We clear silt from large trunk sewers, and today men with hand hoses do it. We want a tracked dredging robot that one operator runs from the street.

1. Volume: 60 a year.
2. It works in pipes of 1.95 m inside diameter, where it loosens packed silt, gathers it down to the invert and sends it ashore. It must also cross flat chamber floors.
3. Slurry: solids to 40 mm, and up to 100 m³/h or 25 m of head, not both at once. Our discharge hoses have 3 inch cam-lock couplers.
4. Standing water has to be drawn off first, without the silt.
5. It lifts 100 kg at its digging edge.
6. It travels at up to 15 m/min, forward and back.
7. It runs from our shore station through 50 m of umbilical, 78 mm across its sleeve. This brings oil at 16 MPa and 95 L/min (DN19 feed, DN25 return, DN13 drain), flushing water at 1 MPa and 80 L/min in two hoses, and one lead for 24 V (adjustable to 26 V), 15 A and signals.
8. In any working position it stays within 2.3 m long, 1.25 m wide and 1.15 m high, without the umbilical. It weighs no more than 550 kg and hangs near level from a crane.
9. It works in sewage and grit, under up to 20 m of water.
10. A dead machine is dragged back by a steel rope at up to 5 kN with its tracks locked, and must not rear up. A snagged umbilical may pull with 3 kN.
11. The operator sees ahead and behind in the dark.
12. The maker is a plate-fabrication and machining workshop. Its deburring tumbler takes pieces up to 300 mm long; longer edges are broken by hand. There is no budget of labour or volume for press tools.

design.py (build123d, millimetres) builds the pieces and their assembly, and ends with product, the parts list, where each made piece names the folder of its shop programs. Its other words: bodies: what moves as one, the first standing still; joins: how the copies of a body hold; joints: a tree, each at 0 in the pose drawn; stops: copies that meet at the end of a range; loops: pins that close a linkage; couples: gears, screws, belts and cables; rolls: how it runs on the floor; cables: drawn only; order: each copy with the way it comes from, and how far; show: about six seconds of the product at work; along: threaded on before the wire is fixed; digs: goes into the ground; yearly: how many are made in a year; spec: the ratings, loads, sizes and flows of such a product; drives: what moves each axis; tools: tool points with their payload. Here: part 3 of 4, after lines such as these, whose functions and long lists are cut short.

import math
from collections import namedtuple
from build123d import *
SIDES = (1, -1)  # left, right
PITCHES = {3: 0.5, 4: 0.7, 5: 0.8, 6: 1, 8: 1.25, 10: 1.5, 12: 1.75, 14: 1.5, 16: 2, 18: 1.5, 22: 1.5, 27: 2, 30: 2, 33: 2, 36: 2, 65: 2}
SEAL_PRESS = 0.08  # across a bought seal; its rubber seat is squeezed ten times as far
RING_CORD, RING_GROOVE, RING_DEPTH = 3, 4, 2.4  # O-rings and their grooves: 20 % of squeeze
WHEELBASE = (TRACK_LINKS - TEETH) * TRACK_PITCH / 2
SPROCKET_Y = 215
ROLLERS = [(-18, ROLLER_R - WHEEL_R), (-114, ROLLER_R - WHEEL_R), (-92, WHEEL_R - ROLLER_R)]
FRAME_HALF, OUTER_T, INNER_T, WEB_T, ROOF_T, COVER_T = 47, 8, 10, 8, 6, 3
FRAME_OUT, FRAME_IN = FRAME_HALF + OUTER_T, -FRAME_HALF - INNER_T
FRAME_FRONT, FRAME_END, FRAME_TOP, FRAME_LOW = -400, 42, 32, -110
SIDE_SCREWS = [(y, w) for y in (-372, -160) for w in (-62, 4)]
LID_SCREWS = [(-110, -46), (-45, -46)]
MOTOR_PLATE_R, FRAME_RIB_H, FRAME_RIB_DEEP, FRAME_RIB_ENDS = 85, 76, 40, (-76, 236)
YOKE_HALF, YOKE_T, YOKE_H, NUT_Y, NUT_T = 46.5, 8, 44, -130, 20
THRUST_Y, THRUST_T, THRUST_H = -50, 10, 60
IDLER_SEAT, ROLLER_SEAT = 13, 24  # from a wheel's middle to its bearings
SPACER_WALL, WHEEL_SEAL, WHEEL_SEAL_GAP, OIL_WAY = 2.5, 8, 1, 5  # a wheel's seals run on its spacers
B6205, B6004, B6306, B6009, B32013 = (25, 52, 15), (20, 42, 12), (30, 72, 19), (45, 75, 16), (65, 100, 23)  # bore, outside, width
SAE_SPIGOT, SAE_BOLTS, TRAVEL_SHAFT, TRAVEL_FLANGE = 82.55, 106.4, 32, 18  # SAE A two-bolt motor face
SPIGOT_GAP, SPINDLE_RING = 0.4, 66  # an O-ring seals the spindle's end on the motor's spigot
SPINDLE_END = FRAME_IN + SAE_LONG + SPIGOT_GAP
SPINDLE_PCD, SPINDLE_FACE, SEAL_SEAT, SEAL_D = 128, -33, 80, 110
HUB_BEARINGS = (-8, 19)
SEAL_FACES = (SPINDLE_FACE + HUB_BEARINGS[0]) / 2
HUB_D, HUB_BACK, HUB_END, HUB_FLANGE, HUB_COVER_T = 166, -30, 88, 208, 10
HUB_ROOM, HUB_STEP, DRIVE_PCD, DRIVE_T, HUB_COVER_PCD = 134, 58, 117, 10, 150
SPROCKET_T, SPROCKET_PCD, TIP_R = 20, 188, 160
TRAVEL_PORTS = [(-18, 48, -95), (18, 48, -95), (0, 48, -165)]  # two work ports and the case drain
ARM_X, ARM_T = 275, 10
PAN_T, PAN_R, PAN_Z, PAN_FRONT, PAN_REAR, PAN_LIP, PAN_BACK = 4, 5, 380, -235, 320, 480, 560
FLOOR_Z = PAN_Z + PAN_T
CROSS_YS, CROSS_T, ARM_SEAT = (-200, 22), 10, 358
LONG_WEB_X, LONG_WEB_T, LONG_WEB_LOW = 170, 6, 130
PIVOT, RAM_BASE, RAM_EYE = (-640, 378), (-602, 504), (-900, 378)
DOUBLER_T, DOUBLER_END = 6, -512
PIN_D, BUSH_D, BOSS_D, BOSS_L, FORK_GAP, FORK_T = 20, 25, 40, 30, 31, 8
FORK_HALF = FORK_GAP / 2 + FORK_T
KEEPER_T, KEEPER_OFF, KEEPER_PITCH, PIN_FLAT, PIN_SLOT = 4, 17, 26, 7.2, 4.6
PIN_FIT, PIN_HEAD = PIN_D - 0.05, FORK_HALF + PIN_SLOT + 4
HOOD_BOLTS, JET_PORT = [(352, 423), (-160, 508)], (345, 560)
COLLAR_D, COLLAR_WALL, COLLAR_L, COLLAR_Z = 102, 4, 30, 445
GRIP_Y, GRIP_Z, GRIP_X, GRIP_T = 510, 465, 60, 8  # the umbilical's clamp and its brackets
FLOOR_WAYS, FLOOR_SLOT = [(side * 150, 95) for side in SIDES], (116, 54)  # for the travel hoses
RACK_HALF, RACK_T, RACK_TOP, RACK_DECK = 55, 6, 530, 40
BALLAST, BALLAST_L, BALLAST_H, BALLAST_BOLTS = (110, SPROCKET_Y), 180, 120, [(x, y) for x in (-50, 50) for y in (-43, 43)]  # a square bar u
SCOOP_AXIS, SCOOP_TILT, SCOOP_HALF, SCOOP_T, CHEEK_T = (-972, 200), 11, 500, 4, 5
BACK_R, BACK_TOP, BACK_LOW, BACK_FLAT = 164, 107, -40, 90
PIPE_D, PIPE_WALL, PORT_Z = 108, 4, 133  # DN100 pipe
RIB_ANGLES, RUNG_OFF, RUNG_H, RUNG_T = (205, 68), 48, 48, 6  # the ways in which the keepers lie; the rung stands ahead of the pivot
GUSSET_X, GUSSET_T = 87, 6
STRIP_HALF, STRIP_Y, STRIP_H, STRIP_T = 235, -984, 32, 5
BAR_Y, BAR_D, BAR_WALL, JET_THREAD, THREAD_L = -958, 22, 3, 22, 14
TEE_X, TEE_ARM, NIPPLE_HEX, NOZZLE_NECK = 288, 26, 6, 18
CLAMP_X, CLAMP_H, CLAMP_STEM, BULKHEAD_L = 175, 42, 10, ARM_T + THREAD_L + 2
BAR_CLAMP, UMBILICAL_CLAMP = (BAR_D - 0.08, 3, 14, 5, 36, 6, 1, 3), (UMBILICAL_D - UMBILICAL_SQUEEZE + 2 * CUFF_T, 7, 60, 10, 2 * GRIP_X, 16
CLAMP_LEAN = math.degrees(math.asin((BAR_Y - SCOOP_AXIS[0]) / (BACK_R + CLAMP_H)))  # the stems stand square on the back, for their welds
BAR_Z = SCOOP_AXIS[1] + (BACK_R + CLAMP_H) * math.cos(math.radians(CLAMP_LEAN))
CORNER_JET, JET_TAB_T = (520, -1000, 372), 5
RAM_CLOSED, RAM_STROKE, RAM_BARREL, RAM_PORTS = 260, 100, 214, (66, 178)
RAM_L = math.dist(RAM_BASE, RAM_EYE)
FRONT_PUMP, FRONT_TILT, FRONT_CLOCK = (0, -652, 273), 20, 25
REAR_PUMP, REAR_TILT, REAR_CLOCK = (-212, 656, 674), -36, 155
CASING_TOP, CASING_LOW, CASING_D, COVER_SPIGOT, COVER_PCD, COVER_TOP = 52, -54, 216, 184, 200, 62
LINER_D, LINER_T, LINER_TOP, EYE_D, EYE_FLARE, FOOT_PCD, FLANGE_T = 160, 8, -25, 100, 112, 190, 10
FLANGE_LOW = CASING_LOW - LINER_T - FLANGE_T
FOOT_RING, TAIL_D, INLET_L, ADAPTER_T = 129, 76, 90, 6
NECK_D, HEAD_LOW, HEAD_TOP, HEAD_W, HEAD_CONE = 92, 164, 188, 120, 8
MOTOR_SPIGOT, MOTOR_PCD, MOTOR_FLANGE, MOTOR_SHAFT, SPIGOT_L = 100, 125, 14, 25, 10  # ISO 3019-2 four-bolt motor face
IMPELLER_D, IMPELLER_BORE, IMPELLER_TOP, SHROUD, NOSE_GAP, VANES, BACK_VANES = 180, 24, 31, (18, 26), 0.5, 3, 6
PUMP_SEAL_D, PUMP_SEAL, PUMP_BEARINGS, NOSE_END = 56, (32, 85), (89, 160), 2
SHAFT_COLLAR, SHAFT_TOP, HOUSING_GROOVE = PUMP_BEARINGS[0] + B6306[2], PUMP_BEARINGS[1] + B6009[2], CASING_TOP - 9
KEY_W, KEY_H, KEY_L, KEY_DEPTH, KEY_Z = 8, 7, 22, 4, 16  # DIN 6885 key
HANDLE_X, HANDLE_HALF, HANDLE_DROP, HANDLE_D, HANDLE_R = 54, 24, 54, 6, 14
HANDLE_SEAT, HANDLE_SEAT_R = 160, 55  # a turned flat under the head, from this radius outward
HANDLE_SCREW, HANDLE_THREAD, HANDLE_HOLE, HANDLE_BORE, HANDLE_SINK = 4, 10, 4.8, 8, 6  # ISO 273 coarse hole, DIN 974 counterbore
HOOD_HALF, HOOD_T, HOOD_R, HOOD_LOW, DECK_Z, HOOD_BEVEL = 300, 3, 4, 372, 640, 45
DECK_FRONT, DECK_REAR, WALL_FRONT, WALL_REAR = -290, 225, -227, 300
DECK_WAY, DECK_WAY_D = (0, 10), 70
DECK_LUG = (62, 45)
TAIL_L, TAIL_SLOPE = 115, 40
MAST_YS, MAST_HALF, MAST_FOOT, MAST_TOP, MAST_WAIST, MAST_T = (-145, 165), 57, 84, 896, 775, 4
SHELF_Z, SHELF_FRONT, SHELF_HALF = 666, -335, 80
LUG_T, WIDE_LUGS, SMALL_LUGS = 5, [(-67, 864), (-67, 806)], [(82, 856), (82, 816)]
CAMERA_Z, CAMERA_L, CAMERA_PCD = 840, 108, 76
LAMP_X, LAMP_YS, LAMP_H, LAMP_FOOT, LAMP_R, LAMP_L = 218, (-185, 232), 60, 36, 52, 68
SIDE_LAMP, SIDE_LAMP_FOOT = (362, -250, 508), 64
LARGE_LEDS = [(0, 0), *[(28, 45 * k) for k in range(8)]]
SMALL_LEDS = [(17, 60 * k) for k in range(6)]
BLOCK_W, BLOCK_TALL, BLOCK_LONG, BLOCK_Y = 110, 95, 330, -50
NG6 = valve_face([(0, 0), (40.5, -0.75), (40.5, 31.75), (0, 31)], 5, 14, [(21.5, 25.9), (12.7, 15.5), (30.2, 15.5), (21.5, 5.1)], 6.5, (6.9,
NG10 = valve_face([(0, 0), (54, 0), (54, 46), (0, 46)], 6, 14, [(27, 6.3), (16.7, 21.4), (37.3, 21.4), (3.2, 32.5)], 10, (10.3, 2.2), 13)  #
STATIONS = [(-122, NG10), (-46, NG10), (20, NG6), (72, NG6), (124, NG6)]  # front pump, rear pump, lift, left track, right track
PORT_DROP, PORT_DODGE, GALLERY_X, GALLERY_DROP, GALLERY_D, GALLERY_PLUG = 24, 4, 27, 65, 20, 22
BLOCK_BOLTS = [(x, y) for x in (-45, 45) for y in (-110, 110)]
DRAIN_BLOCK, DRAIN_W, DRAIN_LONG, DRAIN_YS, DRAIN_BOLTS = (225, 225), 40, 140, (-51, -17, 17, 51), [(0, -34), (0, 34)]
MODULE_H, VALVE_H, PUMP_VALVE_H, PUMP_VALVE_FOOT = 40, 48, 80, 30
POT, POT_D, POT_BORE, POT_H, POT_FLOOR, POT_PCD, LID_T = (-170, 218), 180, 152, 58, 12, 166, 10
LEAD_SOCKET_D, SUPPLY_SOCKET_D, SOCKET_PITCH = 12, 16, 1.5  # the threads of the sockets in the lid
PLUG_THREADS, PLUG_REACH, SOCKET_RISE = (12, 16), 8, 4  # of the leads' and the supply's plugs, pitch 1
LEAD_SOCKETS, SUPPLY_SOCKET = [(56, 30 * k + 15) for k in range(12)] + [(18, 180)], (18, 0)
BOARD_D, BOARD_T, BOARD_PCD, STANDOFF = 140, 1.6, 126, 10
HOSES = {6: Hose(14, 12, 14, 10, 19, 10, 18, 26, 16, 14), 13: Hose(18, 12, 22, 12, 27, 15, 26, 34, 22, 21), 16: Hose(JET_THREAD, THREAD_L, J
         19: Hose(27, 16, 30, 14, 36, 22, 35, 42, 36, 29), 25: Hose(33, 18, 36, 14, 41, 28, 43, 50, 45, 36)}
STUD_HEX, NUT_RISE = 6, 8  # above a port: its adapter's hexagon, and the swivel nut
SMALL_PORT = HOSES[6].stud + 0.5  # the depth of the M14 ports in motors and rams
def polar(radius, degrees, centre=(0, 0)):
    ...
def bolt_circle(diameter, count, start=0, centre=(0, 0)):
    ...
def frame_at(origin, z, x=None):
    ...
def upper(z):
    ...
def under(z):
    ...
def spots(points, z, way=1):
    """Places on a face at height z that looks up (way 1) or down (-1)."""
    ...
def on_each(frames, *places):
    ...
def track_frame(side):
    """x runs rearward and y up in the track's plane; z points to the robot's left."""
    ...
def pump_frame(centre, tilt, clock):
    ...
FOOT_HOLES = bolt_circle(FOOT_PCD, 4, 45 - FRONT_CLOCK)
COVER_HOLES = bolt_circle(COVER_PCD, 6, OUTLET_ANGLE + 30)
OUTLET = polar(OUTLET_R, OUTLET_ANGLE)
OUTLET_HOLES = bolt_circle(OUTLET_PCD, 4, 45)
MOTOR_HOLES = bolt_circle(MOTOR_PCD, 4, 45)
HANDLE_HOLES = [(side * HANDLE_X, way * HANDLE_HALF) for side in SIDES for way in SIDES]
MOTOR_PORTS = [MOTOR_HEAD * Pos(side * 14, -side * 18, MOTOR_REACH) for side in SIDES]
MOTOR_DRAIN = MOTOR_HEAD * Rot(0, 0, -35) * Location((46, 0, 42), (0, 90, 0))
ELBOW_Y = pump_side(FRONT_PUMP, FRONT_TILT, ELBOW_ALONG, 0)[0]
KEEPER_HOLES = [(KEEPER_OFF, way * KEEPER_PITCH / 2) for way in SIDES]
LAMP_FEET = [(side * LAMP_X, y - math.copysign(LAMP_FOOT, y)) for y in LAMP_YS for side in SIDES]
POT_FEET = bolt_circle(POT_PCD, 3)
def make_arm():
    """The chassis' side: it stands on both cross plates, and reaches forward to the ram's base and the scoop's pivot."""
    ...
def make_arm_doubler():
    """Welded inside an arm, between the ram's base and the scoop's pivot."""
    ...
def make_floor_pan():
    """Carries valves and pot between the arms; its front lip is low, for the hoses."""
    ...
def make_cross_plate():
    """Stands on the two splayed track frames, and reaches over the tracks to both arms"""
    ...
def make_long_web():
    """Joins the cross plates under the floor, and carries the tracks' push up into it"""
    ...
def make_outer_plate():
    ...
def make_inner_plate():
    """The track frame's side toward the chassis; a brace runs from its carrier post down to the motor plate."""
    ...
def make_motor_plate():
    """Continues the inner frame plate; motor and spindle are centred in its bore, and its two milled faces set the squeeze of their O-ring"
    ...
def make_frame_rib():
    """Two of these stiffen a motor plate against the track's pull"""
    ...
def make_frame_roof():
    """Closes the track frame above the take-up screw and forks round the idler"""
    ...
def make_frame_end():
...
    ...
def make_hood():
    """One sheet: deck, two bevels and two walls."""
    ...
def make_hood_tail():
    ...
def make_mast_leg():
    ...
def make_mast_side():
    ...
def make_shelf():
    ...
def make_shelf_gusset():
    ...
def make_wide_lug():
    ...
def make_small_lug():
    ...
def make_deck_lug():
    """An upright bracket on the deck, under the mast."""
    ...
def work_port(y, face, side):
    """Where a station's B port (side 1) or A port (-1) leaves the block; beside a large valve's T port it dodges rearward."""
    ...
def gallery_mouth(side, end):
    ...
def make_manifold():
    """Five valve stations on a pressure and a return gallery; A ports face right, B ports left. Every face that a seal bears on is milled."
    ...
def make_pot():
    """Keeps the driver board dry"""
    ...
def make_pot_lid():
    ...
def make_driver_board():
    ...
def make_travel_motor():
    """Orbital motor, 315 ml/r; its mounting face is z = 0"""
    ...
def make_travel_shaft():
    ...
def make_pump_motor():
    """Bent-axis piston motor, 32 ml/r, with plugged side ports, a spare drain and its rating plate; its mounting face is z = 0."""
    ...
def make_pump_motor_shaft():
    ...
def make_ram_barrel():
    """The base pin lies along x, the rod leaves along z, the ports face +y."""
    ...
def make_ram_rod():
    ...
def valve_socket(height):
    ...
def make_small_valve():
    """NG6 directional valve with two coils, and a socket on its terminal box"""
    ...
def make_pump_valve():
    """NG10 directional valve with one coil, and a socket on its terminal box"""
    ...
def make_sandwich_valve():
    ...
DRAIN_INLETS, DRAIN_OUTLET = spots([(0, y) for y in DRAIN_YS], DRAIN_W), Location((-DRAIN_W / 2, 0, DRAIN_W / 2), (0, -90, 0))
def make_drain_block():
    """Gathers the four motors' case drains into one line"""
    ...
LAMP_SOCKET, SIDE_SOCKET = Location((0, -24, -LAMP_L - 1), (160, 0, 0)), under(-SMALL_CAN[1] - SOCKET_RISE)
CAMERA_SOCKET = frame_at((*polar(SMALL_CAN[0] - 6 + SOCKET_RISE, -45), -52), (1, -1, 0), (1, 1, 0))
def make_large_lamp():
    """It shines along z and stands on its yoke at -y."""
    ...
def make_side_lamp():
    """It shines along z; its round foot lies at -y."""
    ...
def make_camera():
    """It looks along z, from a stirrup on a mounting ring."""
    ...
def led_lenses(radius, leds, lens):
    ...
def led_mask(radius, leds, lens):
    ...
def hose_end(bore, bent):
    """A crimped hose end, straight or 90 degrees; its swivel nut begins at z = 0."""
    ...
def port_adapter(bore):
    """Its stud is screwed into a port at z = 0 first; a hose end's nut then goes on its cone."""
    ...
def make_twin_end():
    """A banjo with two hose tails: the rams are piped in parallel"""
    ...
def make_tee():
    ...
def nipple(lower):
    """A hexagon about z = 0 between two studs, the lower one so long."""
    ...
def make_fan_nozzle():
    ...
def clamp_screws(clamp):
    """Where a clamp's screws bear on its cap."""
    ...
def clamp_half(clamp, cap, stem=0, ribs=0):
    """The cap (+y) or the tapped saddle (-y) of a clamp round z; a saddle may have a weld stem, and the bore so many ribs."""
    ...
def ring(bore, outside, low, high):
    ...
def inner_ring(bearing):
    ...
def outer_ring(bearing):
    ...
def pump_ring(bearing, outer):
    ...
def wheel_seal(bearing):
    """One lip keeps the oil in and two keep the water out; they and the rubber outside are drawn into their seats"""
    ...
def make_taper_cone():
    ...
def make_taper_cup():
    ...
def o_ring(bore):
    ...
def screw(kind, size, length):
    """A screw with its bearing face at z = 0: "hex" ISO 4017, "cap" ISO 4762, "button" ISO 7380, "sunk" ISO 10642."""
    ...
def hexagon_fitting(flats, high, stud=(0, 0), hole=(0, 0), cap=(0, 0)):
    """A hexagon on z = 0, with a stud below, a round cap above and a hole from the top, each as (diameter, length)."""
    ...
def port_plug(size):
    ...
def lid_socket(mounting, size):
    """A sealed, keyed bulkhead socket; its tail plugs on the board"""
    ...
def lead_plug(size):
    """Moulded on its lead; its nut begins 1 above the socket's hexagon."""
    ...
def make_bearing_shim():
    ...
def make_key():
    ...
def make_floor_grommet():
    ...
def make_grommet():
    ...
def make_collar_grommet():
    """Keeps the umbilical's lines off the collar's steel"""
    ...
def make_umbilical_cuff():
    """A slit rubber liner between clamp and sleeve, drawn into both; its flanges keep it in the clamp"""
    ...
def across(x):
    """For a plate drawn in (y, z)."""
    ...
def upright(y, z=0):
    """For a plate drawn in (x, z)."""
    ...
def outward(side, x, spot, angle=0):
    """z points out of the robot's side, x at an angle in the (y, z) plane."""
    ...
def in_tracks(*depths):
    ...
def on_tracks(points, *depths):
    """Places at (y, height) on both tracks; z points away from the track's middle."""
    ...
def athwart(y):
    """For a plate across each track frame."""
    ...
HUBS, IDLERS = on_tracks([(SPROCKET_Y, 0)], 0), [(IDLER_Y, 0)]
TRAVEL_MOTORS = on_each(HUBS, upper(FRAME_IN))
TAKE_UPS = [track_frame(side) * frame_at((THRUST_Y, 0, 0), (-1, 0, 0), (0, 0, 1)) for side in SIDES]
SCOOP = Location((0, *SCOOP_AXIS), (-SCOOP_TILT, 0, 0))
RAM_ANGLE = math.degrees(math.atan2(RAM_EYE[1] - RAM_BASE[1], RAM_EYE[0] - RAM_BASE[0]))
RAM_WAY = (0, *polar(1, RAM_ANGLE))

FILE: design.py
RAMS = [frame_at((side * ARM_X, *RAM_BASE), RAM_WAY, (1, 0, 0)) for side in SIDES]
PINS = [outward(side, ARM_X, spot, angle) for side in SIDES for spot, angle in zip((PIVOT, RAM_EYE, RAM_BASE), (*RIB_ANGLES, RAM_ANGLE))]
BOSSES = [outward(side, ARM_X, spot) for side in SIDES for spot in (PIVOT, RAM_BASE)]
PUMPS = [pump_frame(FRONT_PUMP, FRONT_TILT, FRONT_CLOCK), pump_frame(REAR_PUMP, REAR_TILT, REAR_CLOCK)]
PUMP_MOTORS, ADAPTERS = on_each(PUMPS, upper(HEAD_TOP)), on_each(PUMPS, Pos(*OUTLET, CASING_TOP))
TEE_STEP = 2 * TEE_ARM + NIPPLE_HEX
NOZZLE_TEES = [outward(side, TEE_X, (BAR_Y, BAR_Z), 202) for side in SIDES]
LOOP_TEES = [outward(side, TEE_X + TEE_STEP, (BAR_Y, BAR_Z), 18) for side in SIDES]
BRANCH = Rot(0, 90, 0) * upper(TEE_ARM)
CORNERS = [frame_at((side * CORNER_JET[0], *CORNER_JET[1:]), (-side, -1, 0), (1, -side, 0)) for side in SIDES]
CORNER_ELBOWS = [corner * under(-NOZZLE_NECK / 2) * Rot(0, 0, angle) for corner, angle in zip(CORNERS, (205, -25))]
BAR_ELBOWS = [outward(side, TEE_X + TEE_STEP + TEE_ARM + NIPPLE_HEX, (BAR_Y, BAR_Z), 32) for side in SIDES]
JET_PORTS = [outward(side, ARM_X + ARM_T / 2, JET_PORT, 180) for side in SIDES]
REAR_ELBOWS, FEED_ENDS = on_each(JET_PORTS, upper(NIPPLE_HEX)), on_each(JET_PORTS, under(THREAD_L - BULKHEAD_L))
LOOP_ENDS = on_each(LOOP_TEES, BRANCH * upper(NIPPLE_HEX))
RAM_INLETS = [ram * Location((0, 38, z), (-90, 0, 0)) * Rot(0, 0, angle) for ram, angle in zip(RAMS, (58, 175)) for z in RAM_PORTS]
TRAVEL_INLETS = [motor * frame_at(port, (0, 1, 0), (port[0], 0, -36)) for motor in TRAVEL_MOTORS for port in TRAVEL_PORTS]  # the elbows fan out
PUMP_INLETS = on_each(on_each(PUMP_MOTORS, *MOTOR_PORTS), Rot(0, 0, 20))
PUMP_DRAINS = [motor * MOTOR_DRAIN * Rot(0, 0, angle) for motor, angle in zip(PUMP_MOTORS, (70, -40))]
BLOCK, DRAIN = Pos(0, BLOCK_Y, FLOOR_Z), Pos(*DRAIN_BLOCK, FLOOR_Z)
BLOCK_PORTS = [[BLOCK * work_port(y, face, side) for side in SIDES] for y, face in STATIONS]
GALLERIES = [[BLOCK * gallery_mouth(side, end) for side in SIDES] for end in SIDES]
DRAIN_PORTS = [DRAIN * inlet * Rot(0, 0, angle) for inlet, angle in zip(DRAIN_INLETS, (225, 205, 195, 185))]
SEATS = [BLOCK * Pos(0, y, BLOCK_TALL) for y, _ in STATIONS]
PUMP_VALVES, SMALL_VALVES = SEATS[:2], on_each(SEATS[2:], upper(MODULE_H))
# The ports that take a hose, by the hose end that each takes
ELBOW_PORTS = RAM_INLETS + TRAVEL_INLETS + PUMP_DRAINS + DRAIN_PORTS
SMALL_PORTS = BLOCK_PORTS[3] + BLOCK_PORTS[4]
DRAIN_END = [DRAIN * DRAIN_OUTLET]
PUMP_PORTS = BLOCK_PORTS[0] + BLOCK_PORTS[1] + PUMP_INLETS[2:] + DRAIN_END
BAR_CLAMPS = [frame_at((side * CLAMP_X, BAR_Y, BAR_Z), (1, 0, 0), (0, *polar(1, -CLAMP_LEAN))) for side in SIDES] + CORNERS
COLLAR_Y = PAN_REAR - COLLAR_L / 2
UMBILICAL_GRIP = frame_at((0, GRIP_Y, GRIP_Z), (0, 1, 0), (-1, 0, 0))
CAN = Pos(*POT, FLOOR_Z)
LID_PORTS = on_each([CAN], *spots([polar(*socket) for socket in LEAD_SOCKETS] + [SUPPLY_SOCKET], POT_H + LID_T))
LARGE_LAMPS = [frame_at((side * LAMP_X, y, DECK_Z + LAMP_H), (0, y, 0), (-y, 0, 0)) for y in LAMP_YS for side in SIDES]
SIDE_LAMPS = [frame_at((side * SIDE_LAMP[0], *SIDE_LAMP[1:]), (0, -1, 0), (0, 0, -side)) for side in SIDES]
CAMERAS = [frame_at((0, y + math.copysign(MAST_T / 2 + CAMERA_L, y), CAMERA_Z), (0, y, 0), (-y, 0, 0)) for y in MAST_YS]
LOAD_SOCKETS = (on_each(PUMP_VALVES, valve_socket(PUMP_VALVE_H)) + on_each(SMALL_VALVES, valve_socket(VALVE_H)) + on_each(LARGE_LAMPS, LAMP_SOCKET) + on_each(SIDE_LAMPS, SIDE_SOCKET)
                + on_each(CAMERAS, CAMERA_SOCKET))
LID_SOCKETS = on_each(LID_PORTS, upper(SOCKET_RISE))
ELBOW = (0, ELBOW_Y, PORT_Z)
STRIP_Z = SCOOP_AXIS[1] + math.sqrt(BACK_R**2 - (STRIP_Y + STRIP_T / 2 - SCOOP_AXIS[0]) ** 2)


def mast_lugs(rows):
    return [frame_at((side * MAST_HALF, y, z), (0, 0, 1), (0, -side, 0)) for side in SIDES for y, z in rows]


def on_adapters(ports):
    return on_each(ports, upper(NUT_RISE))


def wheel_seals(points, seat, bearing):
    depth = seat + bearing[2] + WHEEL_SEAL_GAP
    return on_tracks(points, depth, -depth)


PLACES = {
    "Floor pan": [Location()],
    "Arm": [across(side * ARM_X) for side in SIDES],
    "Arm doubler": [across(side * (ARM_X - (ARM_T + DOUBLER_T) / 2)) for side in SIDES],
    "Cross plate": [upright(y) for y in CROSS_YS],
    "Long web": [across(side * LONG_WEB_X) for side in SIDES],
    "Inner frame plate": in_tracks(FRAME_IN + INNER_T / 2),
    "Motor plate": in_tracks(FRAME_IN + INNER_T / 2),
    "Frame rib": [track_frame(side) * frame_at((0, way * FRAME_RIB_H, side * FRAME_IN), (0, side, 0), (1, 0, 0)) for side in SIDES for way in SIDES],
    "Outer frame plate": in_tracks(FRAME_OUT - OUTER_T / 2),
    "Frame roof": [track_frame(side) * frame_at((0, FRAME_TOP - ROOF_T / 2, 0), (0, 1, 0), (0, 0, 1)) for side in SIDES],
    "Frame end": athwart(FRAME_END + WEB_T / 2),
    "Thrust plate": athwart(THRUST_Y + THRUST_T / 2),
    "Pivot boss": BOSSES,
    "Bush": BOSSES,
    "Hood boss": [outward(side, ARM_X + ARM_T / 2, spot) for side in SIDES for spot in HOOD_BOLTS],
    "Rack plate": [across(REAR_PUMP[0] + side * RACK_HALF) for side in SIDES],
    "Rack deck": [upper(RACK_TOP + RACK_T / 2)],
    "Pump flange": on_each(PUMPS, upper(FLANGE_LOW + FLANGE_T / 2)),
    "Inlet tail": [PUMPS[1] * upper(FLANGE_LOW)],
    "Umbilical collar": [frame_at((0, COLLAR_Y, COLLAR_Z), (0, 1, 0), (1, 0, 0))],
    "Collar grommet": [frame_at((0, COLLAR_Y, COLLAR_Z), (0, 1, 0), (1, 0, 0))],
    "Grip bracket": [across(side * GRIP_X) for side in SIDES],
    "Umbilical saddle": [UMBILICAL_GRIP],
    "Umbilical cuff": [UMBILICAL_GRIP],
    "Umbilical cap": [UMBILICAL_GRIP],
    "Umbilical screw": on_each([UMBILICAL_GRIP], *clamp_screws(UMBILICAL_CLAMP)),
    "Recovery eye": [across(0)],
    "Ballast": [Pos(*BALLAST, PAN_Z)],
    "Ballast bolt": on_each([Pos(*BALLAST, FLOOR_Z)], *spots(BALLAST_BOLTS, 0)),
    "Floor grommet": spots(FLOOR_WAYS, PAN_Z),
    "Side cover": in_tracks(FRAME_OUT + COVER_T / 2),
    "Take-up cover": in_tracks(FRAME_OUT + COVER_T / 2),
    "Cover screw": on_tracks(SIDE_SCREWS + LID_SCREWS, FRAME_OUT + COVER_T),
    "Track": [track_frame(side) * Pos(SPROCKET_Y - WHEELBASE / 2, 0) for side in SIDES],
    "Travel motor": TRAVEL_MOTORS,
    "Travel motor shaft": TRAVEL_MOTORS,
    "Travel motor screw": on_each(TRAVEL_MOTORS, *spots(bolt_circle(SAE_BOLTS, 2), -TRAVEL_FLANGE, -1)),
    "Spindle": HUBS,
    "Spindle O-ring": on_each(HUBS, upper(SPINDLE_END - SPIGOT_GAP + RING_DEPTH / 2)),
    "Spindle bolt": on_each(TRAVEL_MOTORS, *spots(bolt_circle(SPINDLE_PCD, 4, 45), 0, -1)),
    "Face seal seat": HUBS,
    "Face seal ring": HUBS,
    "Taper cone": on_each(HUBS, upper(HUB_BEARINGS[0]), under(HUB_BEARINGS[1] + B32013[2])),
    "Taper cup": on_each(HUBS, upper(HUB_BEARINGS[0]), under(HUB_BEARINGS[1] + B32013[2])),
    "Lock nut": on_each(HUBS, upper(HUB_BEARINGS[1] + B32013[2])),
    "Hub": HUBS,
    "Sprocket": HUBS,
    "Sprocket screw": on_each(HUBS, *spots(bolt_circle(SPROCKET_PCD, 8), SPROCKET_T / 2)),
    "Drive flange": HUBS,
    "Drive screw": on_each(HUBS, *spots(bolt_circle(DRIVE_PCD, 6), HUB_STEP + DRIVE_T)),
    "Hub cover": on_each(HUBS, upper(HUB_END)),
    "Hub O-ring": on_each(HUBS, upper(HUB_END - 5)),
    "Hub cover screw": on_each(HUBS, *spots(bolt_circle(HUB_COVER_PCD, 6), HUB_END + HUB_COVER_T)),
    "Oil plug": on_each(HUBS, upper(HUB_END + HUB_COVER_T)),
    "Idler": on_tracks(IDLERS, 0),
    "Idler axle": on_tracks(IDLERS, 0),
    "Idler inner ring": on_tracks(IDLERS, IDLER_SEAT, -IDLER_SEAT),
    "Idler outer ring": on_tracks(IDLERS, IDLER_SEAT, -IDLER_SEAT),
    "Idler spacer": on_tracks(IDLERS, IDLER_SEAT + B6205[2], -IDLER_SEAT - B6205[2]),
    "Idler seal": wheel_seals(IDLERS, IDLER_SEAT, B6205),
    "Yoke leg": in_tracks(YOKE_HALF - YOKE_T / 2, YOKE_T / 2 - YOKE_HALF),
    "Yoke nut": athwart(NUT_Y + NUT_T / 2),
    "Slide block": on_tracks(IDLERS, YOKE_HALF + YOKE_T / 2, -YOKE_HALF - YOKE_T / 2),
    "Slide screw": on_tracks(IDLERS, YOKE_HALF + YOKE_T, -YOKE_HALF - YOKE_T),
    "Take-up screw": TAKE_UPS,
    "Take-up nut": on_each(TAKE_UPS, under(-THRUST_T)),
    "Roller": on_tracks(ROLLERS, 0),
    "Roller axle": on_tracks(ROLLERS, 0),
    "Roller inner ring": on_tracks(ROLLERS, ROLLER_SEAT, -ROLLER_SEAT),
    "Roller outer ring": on_tracks(ROLLERS, ROLLER_SEAT, -ROLLER_SEAT),
    "Roller spacer": on_tracks(ROLLERS, ROLLER_SEAT + B6004[2], -ROLLER_SEAT - B6004[2]),
    "Roller seal": wheel_seals(ROLLERS, ROLLER_SEAT, B6004),
    "Roller bolt": on_tracks(ROLLERS, FRAME_OUT, FRAME_IN),
    "Scoop back": [SCOOP],
    "Scoop floor": [SCOOP],
    "Cheek": [SCOOP * across(side * (SCOOP_HALF + CHEEK_T / 2)) for side in SIDES],
    "Rib": [across(side * (ARM_X + way * (FORK_HALF - FORK_T / 2))) for side in SIDES for way in SIDES],

    "Rib rung": [frame_at((side * ARM_X, *polar(RUNG_OFF, RIB_ANGLES[0], PIVOT)), (0, *polar(1, RIB_ANGLES[0])), (1, 0, 0)) for side in SIDES],
    "Top strip": [upright(STRIP_Y, STRIP_Z)],
    "Jet tab": [frame_at((side * (SCOOP_HALF + CHEEK_T), CORNER_JET[1], CORNER_JET[2] - CLAMP_H - JET_TAB_T / 2), (0, 0, 1), (side, 0, 0)) for side in SIDES],
    "Pump gusset": [across(side * GUSSET_X) for side in SIDES],
    "Suction pipe": [frame_at(ELBOW, (0, -1, 0), (0, 0, 1))],
    "Suction riser": [frame_at(ELBOW, (0, *polar(1, 90 - FRONT_TILT)), (0, *polar(1, 180 - FRONT_TILT)))],
    "Pivot pin": PINS,
    "Grease nipple": on_each(PINS, upper(PIN_HEAD)),
    "Keeper": on_each(PINS, upper(FORK_HALF + KEEPER_T / 2)),
    "Keeper screw": on_each(PINS, *spots(KEEPER_HOLES, FORK_HALF + KEEPER_T)),
    "Ram barrel": RAMS,
    "Ram rod": on_each(RAMS, upper(RAM_L)),
    "Spray pipe": [outward(1, 0, (BAR_Y, BAR_Z))],
    "Pipe clamp": BAR_CLAMPS,
    "Clamp cap": BAR_CLAMPS,
    "Clamp screw": on_each(BAR_CLAMPS, *clamp_screws(BAR_CLAMP)),
    "Tee": NOZZLE_TEES + LOOP_TEES,
    "Nipple": on_each(NOZZLE_TEES + LOOP_TEES, upper(TEE_ARM + NIPPLE_HEX / 2)) + on_each(LOOP_TEES, BRANCH * upper(NIPPLE_HEX / 2)),
    "Bulkhead nipple": on_each(JET_PORTS, upper(NIPPLE_HEX / 2)),
    "Fan nozzle": on_each(NOZZLE_TEES, BRANCH) + on_each(CORNERS, Location((0, 0, -NOZZLE_NECK / 2), (0, 0, 90))),
    "Jet elbow": BAR_ELBOWS + CORNER_ELBOWS + REAR_ELBOWS,
    "Jet hose end": LOOP_ENDS + FEED_ENDS,
    "Pump casing": PUMPS,
    "Bearing housing": PUMPS,
    "Suction liner": PUMPS,
    "Impeller": PUMPS,
    "Pump shaft": PUMPS,
    "Bearing shim": on_each(PUMPS, upper(SHAFT_TOP)),
    "Pump inner ring": on_each(PUMPS, upper(PUMP_BEARINGS[0])),
    "Pump outer ring": on_each(PUMPS, upper(PUMP_BEARINGS[0])),
    "Top inner ring": on_each(PUMPS, upper(PUMP_BEARINGS[1])),
    "Top outer ring": on_each(PUMPS, upper(PUMP_BEARINGS[1])),
    "Shaft seal case": PUMPS,
    "Shaft seal sleeve": PUMPS,
    "Key": on_each(PUMPS, frame_at((KEY_FLOOR, 0, KEY_Z), (1, 0, 0), (0, 0, 1))),
    "Impeller washer": on_each(PUMPS, under(0)),
    "Impeller nut": on_each(PUMPS, under(-6)),
    "Housing O-ring": on_each(PUMPS, upper(HOUSING_GROOVE + RING_GROOVE / 2)),
    "Liner O-ring": on_each(PUMPS, upper(CASING_LOW + 10)),
    "Foot O-ring": on_each(PUMPS, upper(CASING_LOW - LINER_T + RING_DEPTH / 2)),
    "Motor O-ring": on_each(PUMPS, upper(HEAD_TOP - RING_DEPTH / 2)),
    "Outlet O-ring": on_each(ADAPTERS, upper(-6)),
    "Outlet adapter": ADAPTERS,
    "Outlet screw": on_each(ADAPTERS, *spots(OUTLET_HOLES, ADAPTER_T)),
    "Housing bolt": on_each(PUMPS, *spots(COVER_HOLES, COVER_TOP)),
    "Foot bolt": on_each(PUMPS, *spots(FOOT_HOLES, FLANGE_LOW, -1)),
    "Pump handle": on_each(PUMPS, *[upper(HANDLE_SEAT) * across(side * HANDLE_X) for side in SIDES]),
    "Handle screw": on_each(PUMPS, *spots(HANDLE_HOLES, HEAD_TOP - HANDLE_SINK)),
    "Pump motor": PUMP_MOTORS,
    "Pump motor shaft": PUMP_MOTORS,
    "Pump motor bolt": on_each(PUMP_MOTORS, *spots(MOTOR_HOLES, MOTOR_FLANGE)),
    "Small adapter": ELBOW_PORTS + SMALL_PORTS,
    "Pump adapter": PUMP_INLETS[:2] + PUMP_PORTS,
    "Pump elbow": on_adapters(PUMP_INLETS[:2]),
    "Small elbow": on_adapters(ELBOW_PORTS),
    "Hood": [Location()],
    "Hood tail": [Location((0, DECK_REAR, DECK_Z - HOOD_T), (-TAIL_SLOPE, 0, 0)) * upper(HOOD_T / 2)],
    "Hood bolt": [outward(side, HOOD_HALF + foot, spot) for side in SIDES for spot, foot in zip(HOOD_BOLTS, (0, 3))],
    "Cable grommet": [Pos(*DECK_WAY, DECK_Z)],
    "Mast leg": [upright(y) for y in MAST_YS],
    "Mast side": [Pos(0, sum(MAST_YS) / 2, (MAST_TOP + MAST_WAIST) / 2) * across(side * (MAST_HALF - MAST_T / 2)) for side in SIDES],
    "Shelf": [upper(SHELF_Z + MAST_T / 2)],
    "Shelf gusset": [across(side * (SHELF_HALF - MAST_T)) for side in SIDES],
    "Wide lug": mast_lugs(WIDE_LUGS),
    "Small lug": mast_lugs(SMALL_LUGS),
    "Deck lug": [Pos(0, DECK_LUG[1], DECK_Z) * across(side * DECK_LUG[0]) for side in SIDES],
    "Large lamp": LARGE_LAMPS,
    "Large lenses": LARGE_LAMPS,
    "Large LED plate": LARGE_LAMPS,
    "Lamp bolt": spots(LAMP_FEET, DECK_Z - HOOD_T, -1),
    "Side lamp": SIDE_LAMPS,
    "Side lamp lenses": SIDE_LAMPS,
    "Side lamp LED plate": SIDE_LAMPS,
    "Camera": CAMERAS,
    "Camera lenses": CAMERAS,
    "Camera LED plate": CAMERAS,
    "Camera screw": on_each(CAMERAS, *spots(bolt_circle(CAMERA_PCD, 3, 90), 4 - CAMERA_L)),
    "Camera nut": on_each(CAMERAS, *spots(bolt_circle(CAMERA_PCD, 3, 90), -CAMERA_L - MAST_T, -1)),
    "Manifold": [BLOCK],
    "Manifold bolt": on_each([BLOCK], *spots(BLOCK_BOLTS, -PAN_T, -1)),
    "Gallery plug": GALLERIES[1],
    "Load check": SEATS[2:3],
    "Cross-port relief": SEATS[3:],
    "Pump valve": PUMP_VALVES,
    "Lift valve": SMALL_VALVES[:1],
    "Track valve": SMALL_VALVES[1:],
    "Valve screw": on_each(SMALL_VALVES, *spots(NG6.bolts, VALVE_H)),
    "Pump valve screw": on_each(PUMP_VALVES, *spots(NG10.bolts, PUMP_VALVE_FOOT)),
    "Pump hose end": on_adapters(PUMP_PORTS),
    "Twin hose end": BLOCK_PORTS[2],
    "Small hose end": on_adapters(SMALL_PORTS),
    "Feed adapter": GALLERIES[0][:1],
    "Feed hose end": on_adapters(GALLERIES[0][:1]),
    "Return adapter": GALLERIES[0][1:],
    "Return hose end": on_adapters(GALLERIES[0][1:]),
    "Drain block": [DRAIN],
    "Drain block bolt": on_each([DRAIN], *spots(DRAIN_BOLTS, -PAN_T, -1)),
    "Pot": [CAN],
    "Pot bolt": on_each([CAN], *spots(POT_FEET, -PAN_T, -1)),
    "Pot lid": [CAN * upper(POT_H)],
    "Pot O-ring": [CAN * upper(POT_H - 5)],
    "Lid screw": on_each([CAN], *spots(bolt_circle(POT_PCD, 6), POT_H + LID_T)),
    "Lead socket": LID_PORTS[:-1],
    "Lead plug": LID_SOCKETS[:-1] + LOAD_SOCKETS,
    "Supply socket": LID_PORTS[-1:],
    "Supply plug": LID_SOCKETS[-1:],
    "Standoff": on_each([CAN], *spots(bolt_circle(BOARD_PCD, 4, 45), POT_FLOOR)),
    "Driver board": [CAN * upper(POT_FLOOR + STANDOFF)],
    "Board screw": on_each([CAN], *spots(bolt_circle(BOARD_PCD, 4, 45), POT_FLOOR + STANDOFF + BOARD_T)),
}


def copies(name, shape):
    return [place * shape for place in PLACES[name]]


if __name__ == "__main__":
    assembly = Compound(children=[
        *copies("Floor pan", make_floor_pan()),  # Floor pan
        *copies("Arm", make_arm()),  # Arm
        *copies("Arm doubler", make_arm_doubler()),  # Arm doubler
        *copies("Cross plate", make_cross_plate()),  # Cross plate
        *copies("Long web", make_long_web()),  # Long web
        *copies("Inner frame plate", make_inner_plate()),  # Inner frame plate
        *copies("Motor plate", make_motor_plate()),  # Motor plate
        *copies("Frame rib", make_frame_rib()),  # Frame rib
        *copies("Outer frame plate", make_outer_plate()),  # Outer frame plate
        *copies("Frame roof", make_frame_roof()),  # Frame roof
        *copies("Frame end", make_frame_end()),  # Frame end
        *copies("Thrust plate", make_thrust_plate()),  # Thrust plate
        *copies("Pivot boss", make_pivot_boss()),  # Pivot boss
        *copies("Bush", make_bush()),  # Bush
        *copies("Hood boss", make_hood_boss()),  # Hood boss
        *copies("Rack plate", make_rack_plate()),  # Rack plate
        *copies("Rack deck", make_rack_deck()),  # Rack deck
        *copies("Pump flange", make_pump_flange()),  # Pump flange
        *copies("Inlet tail", make_inlet_tail()),  # Inlet tail
        *copies("Umbilical collar", make_umbilical_collar()),  # Umbilical collar
        *copies("Collar grommet", make_collar_grommet()),  # Collar grommet
        *copies("Grip bracket", make_grip_bracket()),  # Grip bracket
        *copies("Umbilical saddle", clamp_half(UMBILICAL_CLAMP, False, ribs=6)),  # Umbilical saddle
        *copies("Umbilical cuff", make_umbilical_cuff()),  # Umbilical cuff
        *copies("Umbilical cap", clamp_half(UMBILICAL_CLAMP, True, ribs=6)),  # Umbilical cap
        *copies("Umbilical screw", screw("cap", 10, 30)),  # Umbilical screw
        *copies("Recovery eye", make_recovery_eye()),  # Recovery eye
        *copies("Ballast", make_ballast()),  # Ballast
        *copies("Ballast bolt", screw("hex", 10, 20)),  # Ballast bolt
        *copies("Floor grommet", make_floor_grommet()),  # Floor grommet
        *copies("Side cover", make_side_cover()),  # Side cover
        *copies("Take-up cover", make_take_up_cover()),  # Take-up cover
        *copies("Cover screw", screw("button", 6, 10)),  # Cover screw
        *copies("Track", make_track()),  # Track
        *copies("Travel motor", make_travel_motor()),  # Travel motor
        *copies("Travel motor shaft", make_travel_shaft()),  # Travel motor shaft
        *copies("Travel motor screw", screw("cap", 12, 40)),  # Travel motor screw
        *copies("Spindle", make_spindle()),  # Spindle
        *copies("Spindle O-ring", o_ring(SPINDLE_RING)),  # Spindle O-ring
        *copies("Spindle bolt", screw("hex", 10, 20)),  # Spindle bolt
        *copies("Face seal seat", ring(SEAL_SEAT - SEAL_PRESS, SEAL_D - 2, SPINDLE_FACE, SEAL_FACES - 0.05)),  # Face seal seat
        *copies("Face seal ring", ring(SEAL_SEAT + 9, SEAL_D + SEAL_PRESS, SEAL_FACES + 0.05, HUB_BEARINGS[0])),  # Face seal ring
        *copies("Taper cone", make_taper_cone()),  # Taper cone
        *copies("Taper cup", make_taper_cup()),  # Taper cup
        *copies("Lock nut", ring(B32013[0], 85, 0, 12)),  # Lock nut
        *copies("Hub", make_hub()),  # Hub
        *copies("Sprocket", make_sprocket()),  # Sprocket
        *copies("Sprocket screw", screw("cap", 10, 35)),  # Sprocket screw
        *copies("Drive flange", make_drive_flange()),  # Drive flange
        *copies("Drive screw", screw("cap", 8, 20)),  # Drive screw
        *copies("Hub cover", make_hub_cover()),  # Hub cover
        *copies("Hub O-ring", o_ring(129)),  # Hub O-ring
        *copies("Hub cover screw", screw("sunk", 6, 20)),  # Hub cover screw
        *copies("Oil plug", port_plug(18)),  # Oil plug
        *copies("Idler", make_idler()),  # Idler
        *copies("Idler axle", make_idler_axle()),  # Idler axle
        *copies("Idler inner ring", inner_ring(B6205)),  # Idler inner ring
        *copies("Idler outer ring", outer_ring(B6205)),  # Idler outer ring
        *copies("Idler spacer", make_idler_spacer()),  # Idler spacer
        *copies("Idler seal", wheel_seal(B6205)),  # Idler seal
        *copies("Yoke leg", make_yoke_leg()),  # Yoke leg
        *copies("Yoke nut", make_yoke_nut()),  # Yoke nut
        *copies("Slide block", make_slide_block()),  # Slide block
        *copies("Slide screw", screw("sunk", 10, 30)),  # Slide screw
        *copies("Take-up screw", make_take_up_screw()),  # Take-up screw
        *copies("Take-up nut", hexagon_fitting(24, 14.8, hole=(16, 14.8))),  # Take-up nut
        *copies("Roller", make_roller()),  # Roller
        *copies("Roller axle", make_roller_axle()),  # Roller axle
        *copies("Roller inner ring", inner_ring(B6004)),  # Roller inner ring
        *copies("Roller outer ring", outer_ring(B6004)),  # Roller outer ring
        *copies("Roller spacer", make_roller_spacer()),  # Roller spacer
        *copies("Roller seal", wheel_seal(B6004)),  # Roller seal
        *copies("Roller bolt", screw("hex", 10, 25)),  # Roller bolt
        *copies("Scoop back", make_scoop_back()),  # Scoop back
        *copies("Scoop floor", make_scoop_floor()),  # Scoop floor
        *copies("Cheek", make_cheek()),  # Cheek
        *copies("Rib", make_rib()),  # Rib
        *copies("Rib rung", make_rib_rung()),  # Rib rung
        *copies("Top strip", make_top_strip()),  # Top strip
        *copies("Jet tab", make_jet_tab()),  # Jet tab
        *copies("Pump gusset", make_pump_gusset()),  # Pump gusset
        *copies("Suction pipe", make_suction_pipe()),  # Suction pipe
        *copies("Suction riser", make_suction_riser()),  # Suction riser
        *copies("Pivot pin", make_pivot_pin()),  # Pivot pin
        *copies("Grease nipple", hexagon_fitting(7, 3, stud=(6, 5), cap=(6, 7))),  # Grease nipple
        *copies("Keeper", make_keeper()),  # Keeper
        *copies("Keeper screw", screw("hex", 6, 12)),  # Keeper screw
        *copies("Ram barrel", make_ram_barrel()),  # Ram barrel
        *copies("Ram rod", make_ram_rod()),  # Ram rod
        *copies("Spray pipe", make_spray_pipe()),  # Spray pipe
        *copies("Pipe clamp", clamp_half(BAR_CLAMP, False, CLAMP_H)),  # Pipe clamp
        *copies("Clamp cap", clamp_half(BAR_CLAMP, True)),  # Clamp cap
        *copies("Clamp screw", screw("cap", 5, 10)),  # Clamp screw
        *copies("Tee", make_tee()),  # Tee
        *copies("Nipple", nipple(THREAD_L)),  # Nipple
        *copies("Bulkhead nipple", nipple(BULKHEAD_L)),  # Bulkhead nipple
        *copies("Fan nozzle", make_fan_nozzle()),  # Fan nozzle
        *copies("Jet elbow", hose_end(16, True)),  # Jet elbow
        *copies("Jet hose end", hose_end(16, False)),  # Jet hose end
        *copies("Pump casing", make_casing()),  # Pump casing
        *copies("Bearing housing", make_bearing_housing()),  # Bearing housing
        *copies("Suction liner", make_liner()),  # Suction liner
        *copies("Impeller", make_impeller()),  # Impeller
        *copies("Pump shaft", make_pump_shaft()),  # Pump shaft
        *copies("Bearing shim", make_bearing_shim()),  # Bearing shim
        *copies("Pump inner ring", pump_ring(B6306, False)),  # Pump inner ring
        *copies("Pump outer ring", pump_ring(B6306, True)),  # Pump outer ring
        *copies("Top inner ring", pump_ring(B6009, False)),  # Top inner ring
        *copies("Top outer ring", pump_ring(B6009, True)),  # Top outer ring
        *copies("Shaft seal case", ring(40, PUMP_SEAL_D + SEAL_PRESS, *PUMP_SEAL)),  # Shaft seal case
        *copies("Shaft seal sleeve", ring(SHAFT_SEATS[1] - SEAL_PRESS, 39.9, IMPELLER_TOP, PUMP_SEAL[1] - 1)),  # Shaft seal sleeve
        *copies("Key", make_key()),  # Key
        *copies("Impeller washer", ring(17, 40, 0, 6)),  # Impeller washer
        *copies("Impeller nut", hexagon_fitting(24, 11, cap=(23, 4.5), hole=(16, 15.5))),  # Impeller nut
        *copies("Housing O-ring", o_ring(179)),  # Housing O-ring
        *copies("Liner O-ring", o_ring(155)),  # Liner O-ring
        *copies("Foot O-ring", o_ring(FOOT_RING)),  # Foot O-ring
        *copies("Motor O-ring", o_ring(MOTOR_SPIGOT)),  # Motor O-ring
        *copies("Outlet O-ring", o_ring(71)),  # Outlet O-ring
        *copies("Outlet adapter", make_outlet_adapter()),  # Outlet adapter
        *copies("Outlet screw", screw("cap", 5, 16)),  # Outlet screw
        *copies("Housing bolt", screw("hex", 8, 20)),  # Housing bolt
        *copies("Foot bolt", screw("hex", 10, 30)),  # Foot bolt
        *copies("Pump handle", make_pump_handle()),  # Pump handle
        *copies("Handle screw", screw("cap", HANDLE_SCREW, 30)),  # Handle screw
        *copies("Pump motor", make_pump_motor()),  # Pump motor
        *copies("Pump motor shaft", make_pump_motor_shaft()),  # Pump motor shaft
        *copies("Pump motor bolt", screw("hex", 10, 25)),  # Pump motor bolt
        *copies("Small adapter", port_adapter(6)),  # Small adapter
        *copies("Pump adapter", port_adapter(13)),  # Pump adapter
        *copies("Pump elbow", hose_end(13, True)),  # Pump elbow
        *copies("Small elbow", hose_end(6, True)),  # Small elbow
        *copies("Hood", make_hood()),  # Hood
        *copies("Hood tail", make_hood_tail()),  # Hood tail
        *copies("Hood bolt", screw("hex", 10, 16)),  # Hood bolt
        *copies("Cable grommet", make_grommet()),  # Cable grommet
        *copies("Mast leg", make_mast_leg()),  # Mast leg
        *copies("Mast side", make_mast_side()),  # Mast side
        *copies("Shelf", make_shelf()),  # Shelf
        *copies("Shelf gusset", make_shelf_gusset()),  # Shelf gusset
        *copies("Wide lug", make_wide_lug()),  # Wide lug
        *copies("Small lug", make_small_lug()),  # Small lug
        *copies("Deck lug", make_deck_lug()),  # Deck lug
        *copies("Large lamp", make_large_lamp()),  # Large lamp
        *copies("Large lenses", led_lenses(41, LARGE_LEDS, 7)),  # Large lenses
        *copies("Large LED plate", led_mask(41, LARGE_LEDS, 7)),  # Large LED plate
        *copies("Lamp bolt", screw("hex", 8, 12)),  # Lamp bolt
        *copies("Side lamp", make_side_lamp()),  # Side lamp
        *copies("Side lamp lenses", led_lenses(25, SMALL_LEDS, 5.5)),  # Side lamp lenses
        *copies("Side lamp LED plate", led_mask(25, SMALL_LEDS, 5.5)),  # Side lamp LED plate
        *copies("Camera", make_camera()),  # Camera
        *copies("Camera lenses", led_lenses(25, [(0, 0), *SMALL_LEDS], 4.5)),  # Camera lenses
        *copies("Camera LED plate", led_mask(25, [(0, 0), *SMALL_LEDS], 4.5)),  # Camera LED plate
        *copies("Camera screw", screw("cap", 5, 16)),  # Camera screw
        *copies("Camera nut", hexagon_fitting(8, 4.7, cap=(7.5, 1.5), hole=(5, 6.2))),  # Camera nut
        *copies("Manifold", make_manifold()),  # Manifold
        *copies("Manifold bolt", screw("hex", 8, 16)),  # Manifold bolt
        *copies("Gallery plug", port_plug(GALLERY_PLUG)),  # Gallery plug
        *copies("Load check", make_sandwich_valve()),  # Load check
        *copies("Cross-port relief", make_sandwich_valve()),  # Cross-port relief
        *copies("Pump valve", make_pump_valve()),  # Pump valve
        *copies("Lift valve", make_small_valve()),  # Lift valve
        *copies("Track valve", make_small_valve()),  # Track valve
        *copies("Valve screw", screw("cap", 5, 100)),  # Valve screw
        *copies("Pump valve screw", screw("cap", 6, 40)),  # Pump valve screw
        *copies("Pump hose end", hose_end(13, False)),  # Pump hose end
        *copies("Twin hose end", make_twin_end()),  # Twin hose end
        *copies("Small hose end", hose_end(6, False)),  # Small hose end
        *copies("Feed adapter", port_adapter(19)),  # Feed adapter
        *copies("Feed hose end", hose_end(19, False)),  # Feed hose end
        *copies("Return adapter", port_adapter(25)),  # Return adapter
        *copies("Return hose end", hose_end(25, False)),  # Return hose end
        *copies("Drain block", make_drain_block()),  # Drain block
        *copies("Drain block bolt", screw("hex", 6, 16)),  # Drain block bolt
        *copies("Pot", make_pot()),  # Pot
        *copies("Pot bolt", screw("hex", 6, 16)),  # Pot bolt
        *copies("Pot lid", make_pot_lid()),  # Pot lid
        *copies("Pot O-ring", o_ring(147)),  # Pot O-ring
        *copies("Lid screw", screw("cap", 6, 20)),  # Lid screw
        *copies("Lead socket", lid_socket(LEAD_SOCKET_D, PLUG_THREADS[0])),  # Lead socket
        *copies("Lead plug", lead_plug(PLUG_THREADS[0])),  # Lead plug
        *copies("Supply socket", lid_socket(SUPPLY_SOCKET_D, PLUG_THREADS[1])),  # Supply socket
        *copies("Supply plug", lead_plug(PLUG_THREADS[1])),  # Supply plug
        *copies("Standoff", hexagon_fitting(5.5, STANDOFF, stud=(3, 5), hole=(3, 6))),  # Standoff
        *copies("Driver board", make_driver_board()),  # Driver board
        *copies("Board screw", screw("cap", 3, 6)),  # Board screw
    ])


# What each piece is

BLACK, GREEN, YELLOW, STAINLESS, ZINC = "#111214 paint", "#5fdc46 paint", "#f2d817 paint", "stainless steel 304", "zinc steel"
S235, S355, C45, TEMPERED, IRON, ALLOY = "mild steel S235", "structural steel S355", "steel C45", "alloy steel 42CrMo4", "cast iron", "aluminium 6061-T6"


def thread(male, size, place, length, pitch=None):
    """A thread that runs down from a place."""
    return {"male": male, "d": size, "pitch": pitch or PITCHES[size], "from": list(place.position), "to": list((place * upper(-length)).position)}


def unit(name, grams, finish="steel C45", *threads, material="steel"):
    return {"bought": name, "grams": grams, "finish": finish, "material": material, **({"threads": list(threads)} if threads else {})}


def adapter_unit(bore, grams):
    size = HOSES[bore]
    return unit(f"port adapter, ISO 9974-2 stud M{size.port} with NBR profile ring to cone M{size.nut}", grams, ZINC, thread(True, size.port, upper(0), size.stud), thread(True, size.nut, upper(NUT_RISE + size.reach), size.reach + 1))


def hose_end_unit(bore, bent, grams):
    size = HOSES[bore]
    return unit(f"hose end{' 90 deg' * bent} DN{bore}, swivel nut M{size.nut} x {PITCHES[size.nut]}", grams, ZINC, thread(False, size.nut, under(0), size.reach))


def socket_thread(place, size=PLUG_THREADS[0]):
    return thread(True, size, place * upper(PLUG_REACH + 1), PLUG_REACH + 1, 1)


def plug_thread(size):
    return thread(False, size, under(1), PLUG_REACH, 1)


def saddle_threads(clamp):
    *_, size, _, saddle_ear, gap, cap_ear = clamp
    return [thread(False, size, place * upper(-cap_ear - gap), saddle_ear) for place in clamp_screws(clamp)]


def nipple_threads(lower):
    return [thread(True, JET_THREAD, upper(-NIPPLE_HEX / 2), lower), thread(True, JET_THREAD, under(NIPPLE_HEX / 2), THREAD_L)]


MADE = [
    (S355, BLACK, ["Arm", "Cross plate", "Inner frame plate", "Motor plate", "Outer frame plate", "Frame roof", "Frame end", "Thrust plate", "Pivot boss", "Hood boss", "Rack plate", "Pump flange",
                   "Rack deck", "Inlet tail", "Recovery eye", "Yoke leg", "Yoke nut", "Scoop back", "Scoop floor", "Cheek", "Rib", "Top strip", "Jet tab", "Pump gusset", "Arm doubler",
                   "Long web", "Frame rib", "Grip bracket", "Rib rung", "Ballast"]),
    (S235, BLACK, ["Floor pan", "Umbilical collar", "Side cover", "Take-up cover", "Suction pipe", "Suction riser"]),
    (S235, GREEN, ["Hood", "Hood tail", "Mast leg", "Mast side", "Shelf", "Shelf gusset", "Wide lug", "Small lug", "Deck lug"]),
    (S355, ZINC, ["Slide block", "Keeper"]),
    (C45, BLACK, ["Hub", "Hub cover", "Sprocket", "Roller", "Spindle"]),
    (TEMPERED, "blackened steel", ["Drive flange"]),
    (C45, ZINC, ["Idler axle", "Roller axle"]),
    (STAINLESS, STAINLESS, ["Take-up screw", "Spray pipe", "Pump handle", "Pump shaft", "Idler spacer", "Roller spacer"]),
    (TEMPERED, "chrome", ["Pivot pin"]),
    ("phosphor bronze", "phosphor bronze", ["Bush"]),
    ("ductile iron", BLACK, ["Idler"]),
    (IRON, YELLOW, ["Pump casing", "Bearing housing", "Suction liner", "Impeller"]),  # grey iron; liner and impeller are the wearing parts, and are changed together
    (ALLOY, ALLOY, ["Outlet adapter", "Manifold", "Pot", "Pot lid"]),
    ("FR4", "green plastic", ["Driver board"]),
]

# Screws without a lock nut go in with medium-strength thread locker. The ball bearings are C3: open in the wheels' oil, 2RS in the pumps.
STANDARD = {
    "Cover screw": "ISO7380 M6x10", "Travel motor screw": "ISO4762 M12x40", "Spindle bolt": "ISO4017 M10x20", "Sprocket screw": "ISO4762 M10x35", "Drive screw": "ISO4762 M8x20",
    "Hub cover screw": "ISO10642 M6x20", "Slide screw": "ISO10642 M10x30", "Roller bolt": "ISO4017 M10x25", "Keeper screw": "ISO4017 M6x12", "Outlet screw": "ISO4762 M5x16",
    "Housing bolt": "ISO4017 M8x20", "Foot bolt": "ISO4017 M10x30", "Pump motor bolt": "ISO4017 M10x25", "Hood bolt": "ISO4017 M10x16", "Lamp bolt": "ISO4017 M8x12",
    "Camera screw": "ISO4762 M5x16", "Manifold bolt": "ISO4017 M8x16", "Valve screw": "ISO4762 M5x100", "Pot bolt": "ISO4017 M6x16", "Lid screw": "ISO4762 M6x20",
    "Board screw": "ISO4762 M3x6", "Clamp screw": "ISO4762 M5x10", "Umbilical screw": "ISO4762 M10x30", "Take-up nut": "ISO4032 M16", "Camera nut": "ISO7040 M5",
    "Pump valve screw": "ISO4762 M6x40", "Drain block bolt": "ISO4017 M6x16", "Handle screw": "ISO4762 M4x30", "Ballast bolt": "ISO4017 M10x20",
    "Idler inner ring": "BEARING 6205", "Idler outer ring": "BEARING 6205", "Roller inner ring": "BEARING 6004", "Roller outer ring": "BEARING 6004",
    "Hub O-ring": "ORING 129x3", "Housing O-ring": "ORING 179x3", "Liner O-ring": "ORING 155x3", "Outlet O-ring": "ORING 71x3", "Pot O-ring": "ORING 147x3",
    "Spindle O-ring": "ORING 66x3", "Foot O-ring": "ORING 129x3", "Motor O-ring": "ORING 100x3",
}
SCREW_FINISHES = {**dict.fromkeys(["Cover screw", "Sprocket screw", "Hub cover screw", "Roller bolt", "Keeper screw", "Umbilical screw"], BLACK),  # zinc-plated and painted over
                  **dict.fromkeys(["Travel motor screw", "Slide screw", "Valve screw", "Pump valve screw"], ZINC), **dict.fromkeys(["Outlet screw", "Camera screw", "Lid screw", "Clamp screw", "Handle screw"], STAINLESS)}
ORBITAL, PISTON = "orbital hydraulic motor 315 ml/r with case drain, 540 N m at 13 MPa", "bent-axis hydraulic motor 32 ml/r with case drain, 65 N m at 13.5 MPa"
RAM, TAPER, BALL, TOP_BALL = "hydraulic cylinder 40/25 x 100, 16 MPa", "tapered roller bearing 32013", "ball bearing 6306-2RS", "ball bearing 6009-2RS"
FACE_SEAL, SHAFT_SEAL = "metal face seal cassette 80 x 110 x 25, NBR seats", "double silicon carbide cartridge seal 30 x 56 x 53, oil filled, NBR seats"
LAMP, SMALL_LAMP, CAMERA = "submersible LED lamp 24 V 9 W IP68", "submersible LED lamp 24 V 6 W IP68", "submersible camera with LED ring 24 V 5 W IP68"
UNITS = {
    "Track": unit("rubber track 180 x 60 x 34 with steel cords and cores", 19000, "#2b2a28 rubber", material="rubber"),
    "Travel motor": unit(ORBITAL, 8200, BLACK, *[thread(False, 14, Location(port, (-90, 0, 0)), SMALL_PORT) for port in TRAVEL_PORTS]),
    "Travel motor shaft": unit(ORBITAL, 700),
    "Face seal seat": unit(FACE_SEAL, 300),
    "Face seal ring": unit(FACE_SEAL, 280),
    "Taper cone": unit(TAPER, 390),
    "Taper cup": unit(TAPER, 240),
    "Lock nut": unit("bearing lock nut M65 x 2, self-locking", 210, "blackened steel", thread(False, 65, under(0), 12)),
    "Idler seal": unit("three-lip mud seal 30 x 52 x 8, NBR, 3 bar", 24, "black rubber", material="rubber NBR"),
    "Roller seal": unit("three-lip mud seal 25 x 42 x 8, NBR, 3 bar", 15, "black rubber", material="rubber NBR"),
    "Oil plug": unit("port plug M18 x 1.5 with NBR seal", 25, BLACK, thread(True, 18, upper(0), 10)),
    "Gallery plug": unit("port plug M22 x 1.5 with NBR seal", 40, ZINC, thread(True, GALLERY_PLUG, upper(0), 10)),
    "Grease nipple": unit("grease nipple M6", 4, ZINC, thread(True, 6, upper(0), 5)),
    "Ram barrel": unit(RAM, 2200, "#14151c paint", *[thread(False, 14, Location((0, 38, z), (-90, 0, 0)), SMALL_PORT) for z in RAM_PORTS],
                       *[thread(False, 6, frame_at((side * FORK_HALF, y, z), (side, 0, 0), (0, 1, 0)), FORK_T) for side in SIDES for z, y in KEEPER_HOLES]),
    "Ram rod": unit(RAM, 1100, "chrome"),
    "Pipe clamp": unit("saddle of a two-screw pipe clamp 22 mm, with weld stem", 45, STAINLESS, *saddle_threads(BAR_CLAMP), material=STAINLESS),
    "Clamp cap": unit("cap of a two-screw pipe clamp 22 mm", 18, STAINLESS, material=STAINLESS),
    "Umbilical saddle": unit("weld-on saddle of a ribbed two-screw hose clamp 83 mm", 900, BLACK, *saddle_threads(UMBILICAL_CLAMP)),
    "Umbilical cap": unit("cap of a ribbed two-screw hose clamp 83 mm", 780, BLACK),  # squeezes all six lines, and takes their pull off hose ends and plug
    "Umbilical cuff": unit("flanged rubber liner 75 x 84 x 60 for a hose clamp, NBR", 95, "black rubber", material="rubber NBR"),
    "Tee": unit("tee M22 x 1.5", 170, "#5d5854 paint", *[thread(False, JET_THREAD, Rot(0, angle, 0) * upper(TEE_ARM), THREAD_L) for angle in (0, 180, 90)]),
    "Nipple": unit("hexagon nipple M22 x 1.5", 70, ZINC, *nipple_threads(THREAD_L)),
    "Bulkhead nipple": unit("bulkhead nipple M22 x 1.5", 90, ZINC, *nipple_threads(BULKHEAD_L)),
    "Fan nozzle": unit("flat fan water nozzle M22 x 1.5, 20 L/min at 1 MPa", 140, STAINLESS, thread(True, JET_THREAD, upper(0), THREAD_L), material=STAINLESS),
    "Jet elbow": hose_end_unit(16, True, 300),
    "Jet hose end": hose_end_unit(16, False, 240),
    "Pump elbow": hose_end_unit(13, True, 170),
    "Pump hose end": hose_end_unit(13, False, 140),
    "Small elbow": hose_end_unit(6, True, 75),
    "Small hose end": hose_end_unit(6, False, 65),
    "Feed hose end": hose_end_unit(19, False, 280),
    "Return hose end": hose_end_unit(25, False, 420),
    "Small adapter": adapter_unit(6, 35),
    "Pump adapter": adapter_unit(13, 65),
    "Feed adapter": adapter_unit(19, 120),
    "Return adapter": adapter_unit(25, 160),
    "Twin hose end": unit("twin banjo hose end DN6, hollow bolt M14 x 1.5", 200, ZINC, thread(True, 14, upper(0), 11)),
    "Drain block": unit("junction block, four ports M14 x 1.5 to one M18 x 1.5", 540, ALLOY, *[thread(False, 14, inlet, 13) for inlet in DRAIN_INLETS], thread(False, 18, DRAIN_OUTLET, 14),
                        *[thread(False, 6, foot, 14) for foot in spots(DRAIN_BOLTS, 0, -1)], material=ALLOY),
    "Pump inner ring": unit(BALL, 120),
    "Pump outer ring": unit(BALL, 230),
    "Top inner ring": unit(TOP_BALL, 95),
    "Top outer ring": unit(TOP_BALL, 150),
    "Shaft seal case": unit(SHAFT_SEAL, 380, STAINLESS, material=STAINLESS),
    "Shaft seal sleeve": unit(SHAFT_SEAL, 200, STAINLESS, material=STAINLESS),
    "Impeller washer": unit("thick washer DIN 7349 M16, A2", 48, STAINLESS, material=STAINLESS),
    "Impeller nut": unit("self-locking nylon-insert nut DIN 985 M16, A2", 32, STAINLESS, thread(False, 16, under(0), 15.5), material=STAINLESS),
    "Key": unit("parallel key DIN 6885 A 8 x 7 x 22, A2", 9, STAINLESS, material=STAINLESS),
    "Bearing shim": unit("shim ring DIN 988 60 x 75 x 1.9", 24),  # its thickness is picked at assembly
    "Pump motor": unit(PISTON, 9200, "#c9ccce paint", thread(False, 14, MOTOR_DRAIN, SMALL_PORT), *[thread(False, 18, port, 13) for port in MOTOR_PORTS]),
    "Pump motor shaft": unit(PISTON, 350),
    "Cable grommet": unit("rubber grommet for a 70 mm hole", 8, "black rubber", material="rubber"),
    "Floor grommet": unit("rubber edge protector for 4 mm plate, cut to length", 20, "black rubber", material="rubber"),
    "Collar grommet": unit("rubber grommet for a 94 mm tube, 30 long", 28, "black rubber", material="rubber"),
    "Large lamp": unit(LAMP, 750, STAINLESS, thread(False, 8, Location((0, -LAMP_H, -LAMP_FOOT), (90, 0, 0)), 12), socket_thread(LAMP_SOCKET), material=STAINLESS),
    "Large lenses": unit(LAMP, 30, "#d9dcdc plastic", material="glass"),
    "Large LED plate": unit(LAMP, 30, "black plastic", material="PC"),
    "Side lamp": unit(SMALL_LAMP, 520, STAINLESS, socket_thread(SIDE_SOCKET), material=STAINLESS),
    "Side lamp lenses": unit(SMALL_LAMP, 12, "#d9dcdc plastic", material="glass"),
    "Side lamp LED plate": unit(SMALL_LAMP, 12, "black plastic", material="PC"),
    "Camera": unit(CAMERA, 700, STAINLESS, socket_thread(CAMERA_SOCKET), material=STAINLESS),
    "Camera lenses": unit(CAMERA, 12, "#d9dcdc plastic", material="glass"),
    "Camera LED plate": unit(CAMERA, 12, "black plastic", material="PC"),
    "Pump valve": unit("proportional solenoid valve NG10 4/2, 120 L/min, P shut and A and B to tank at rest, coil 24 V 1.2 A IP68", 4300, "#1a1d24 paint", socket_thread(valve_socket(PUMP_VALVE_H))),
    "Lift valve": unit("proportional solenoid valve NG6 4/3, 8 L/min, A and B to tank at centre, coils 24 V 1.2 A IP68", 2000, "#1a1d24 paint", socket_thread(valve_socket(VALVE_H))),
    "Track valve": unit("proportional solenoid valve NG6 4/3, 8 L/min, closed centre, coils 24 V 1.2 A IP68", 2000, "#1a1d24 paint", socket_thread(valve_socket(VALVE_H))),
    "Load check": unit("sandwich over-centre valve NG6: piloted checks, with reliefs at 16 MPa", 1100, STAINLESS, material=STAINLESS),
    "Cross-port relief": unit("sandwich cross-port relief valve NG6, 13 MPa", 1100, STAINLESS, material=STAINLESS),
    "Lead socket": unit("submersible bulkhead socket M12, four poles, keyed", 18, "brass C360", thread(True, LEAD_SOCKET_D, upper(0), 8, SOCKET_PITCH), socket_thread(upper(SOCKET_RISE)), material="brass"),
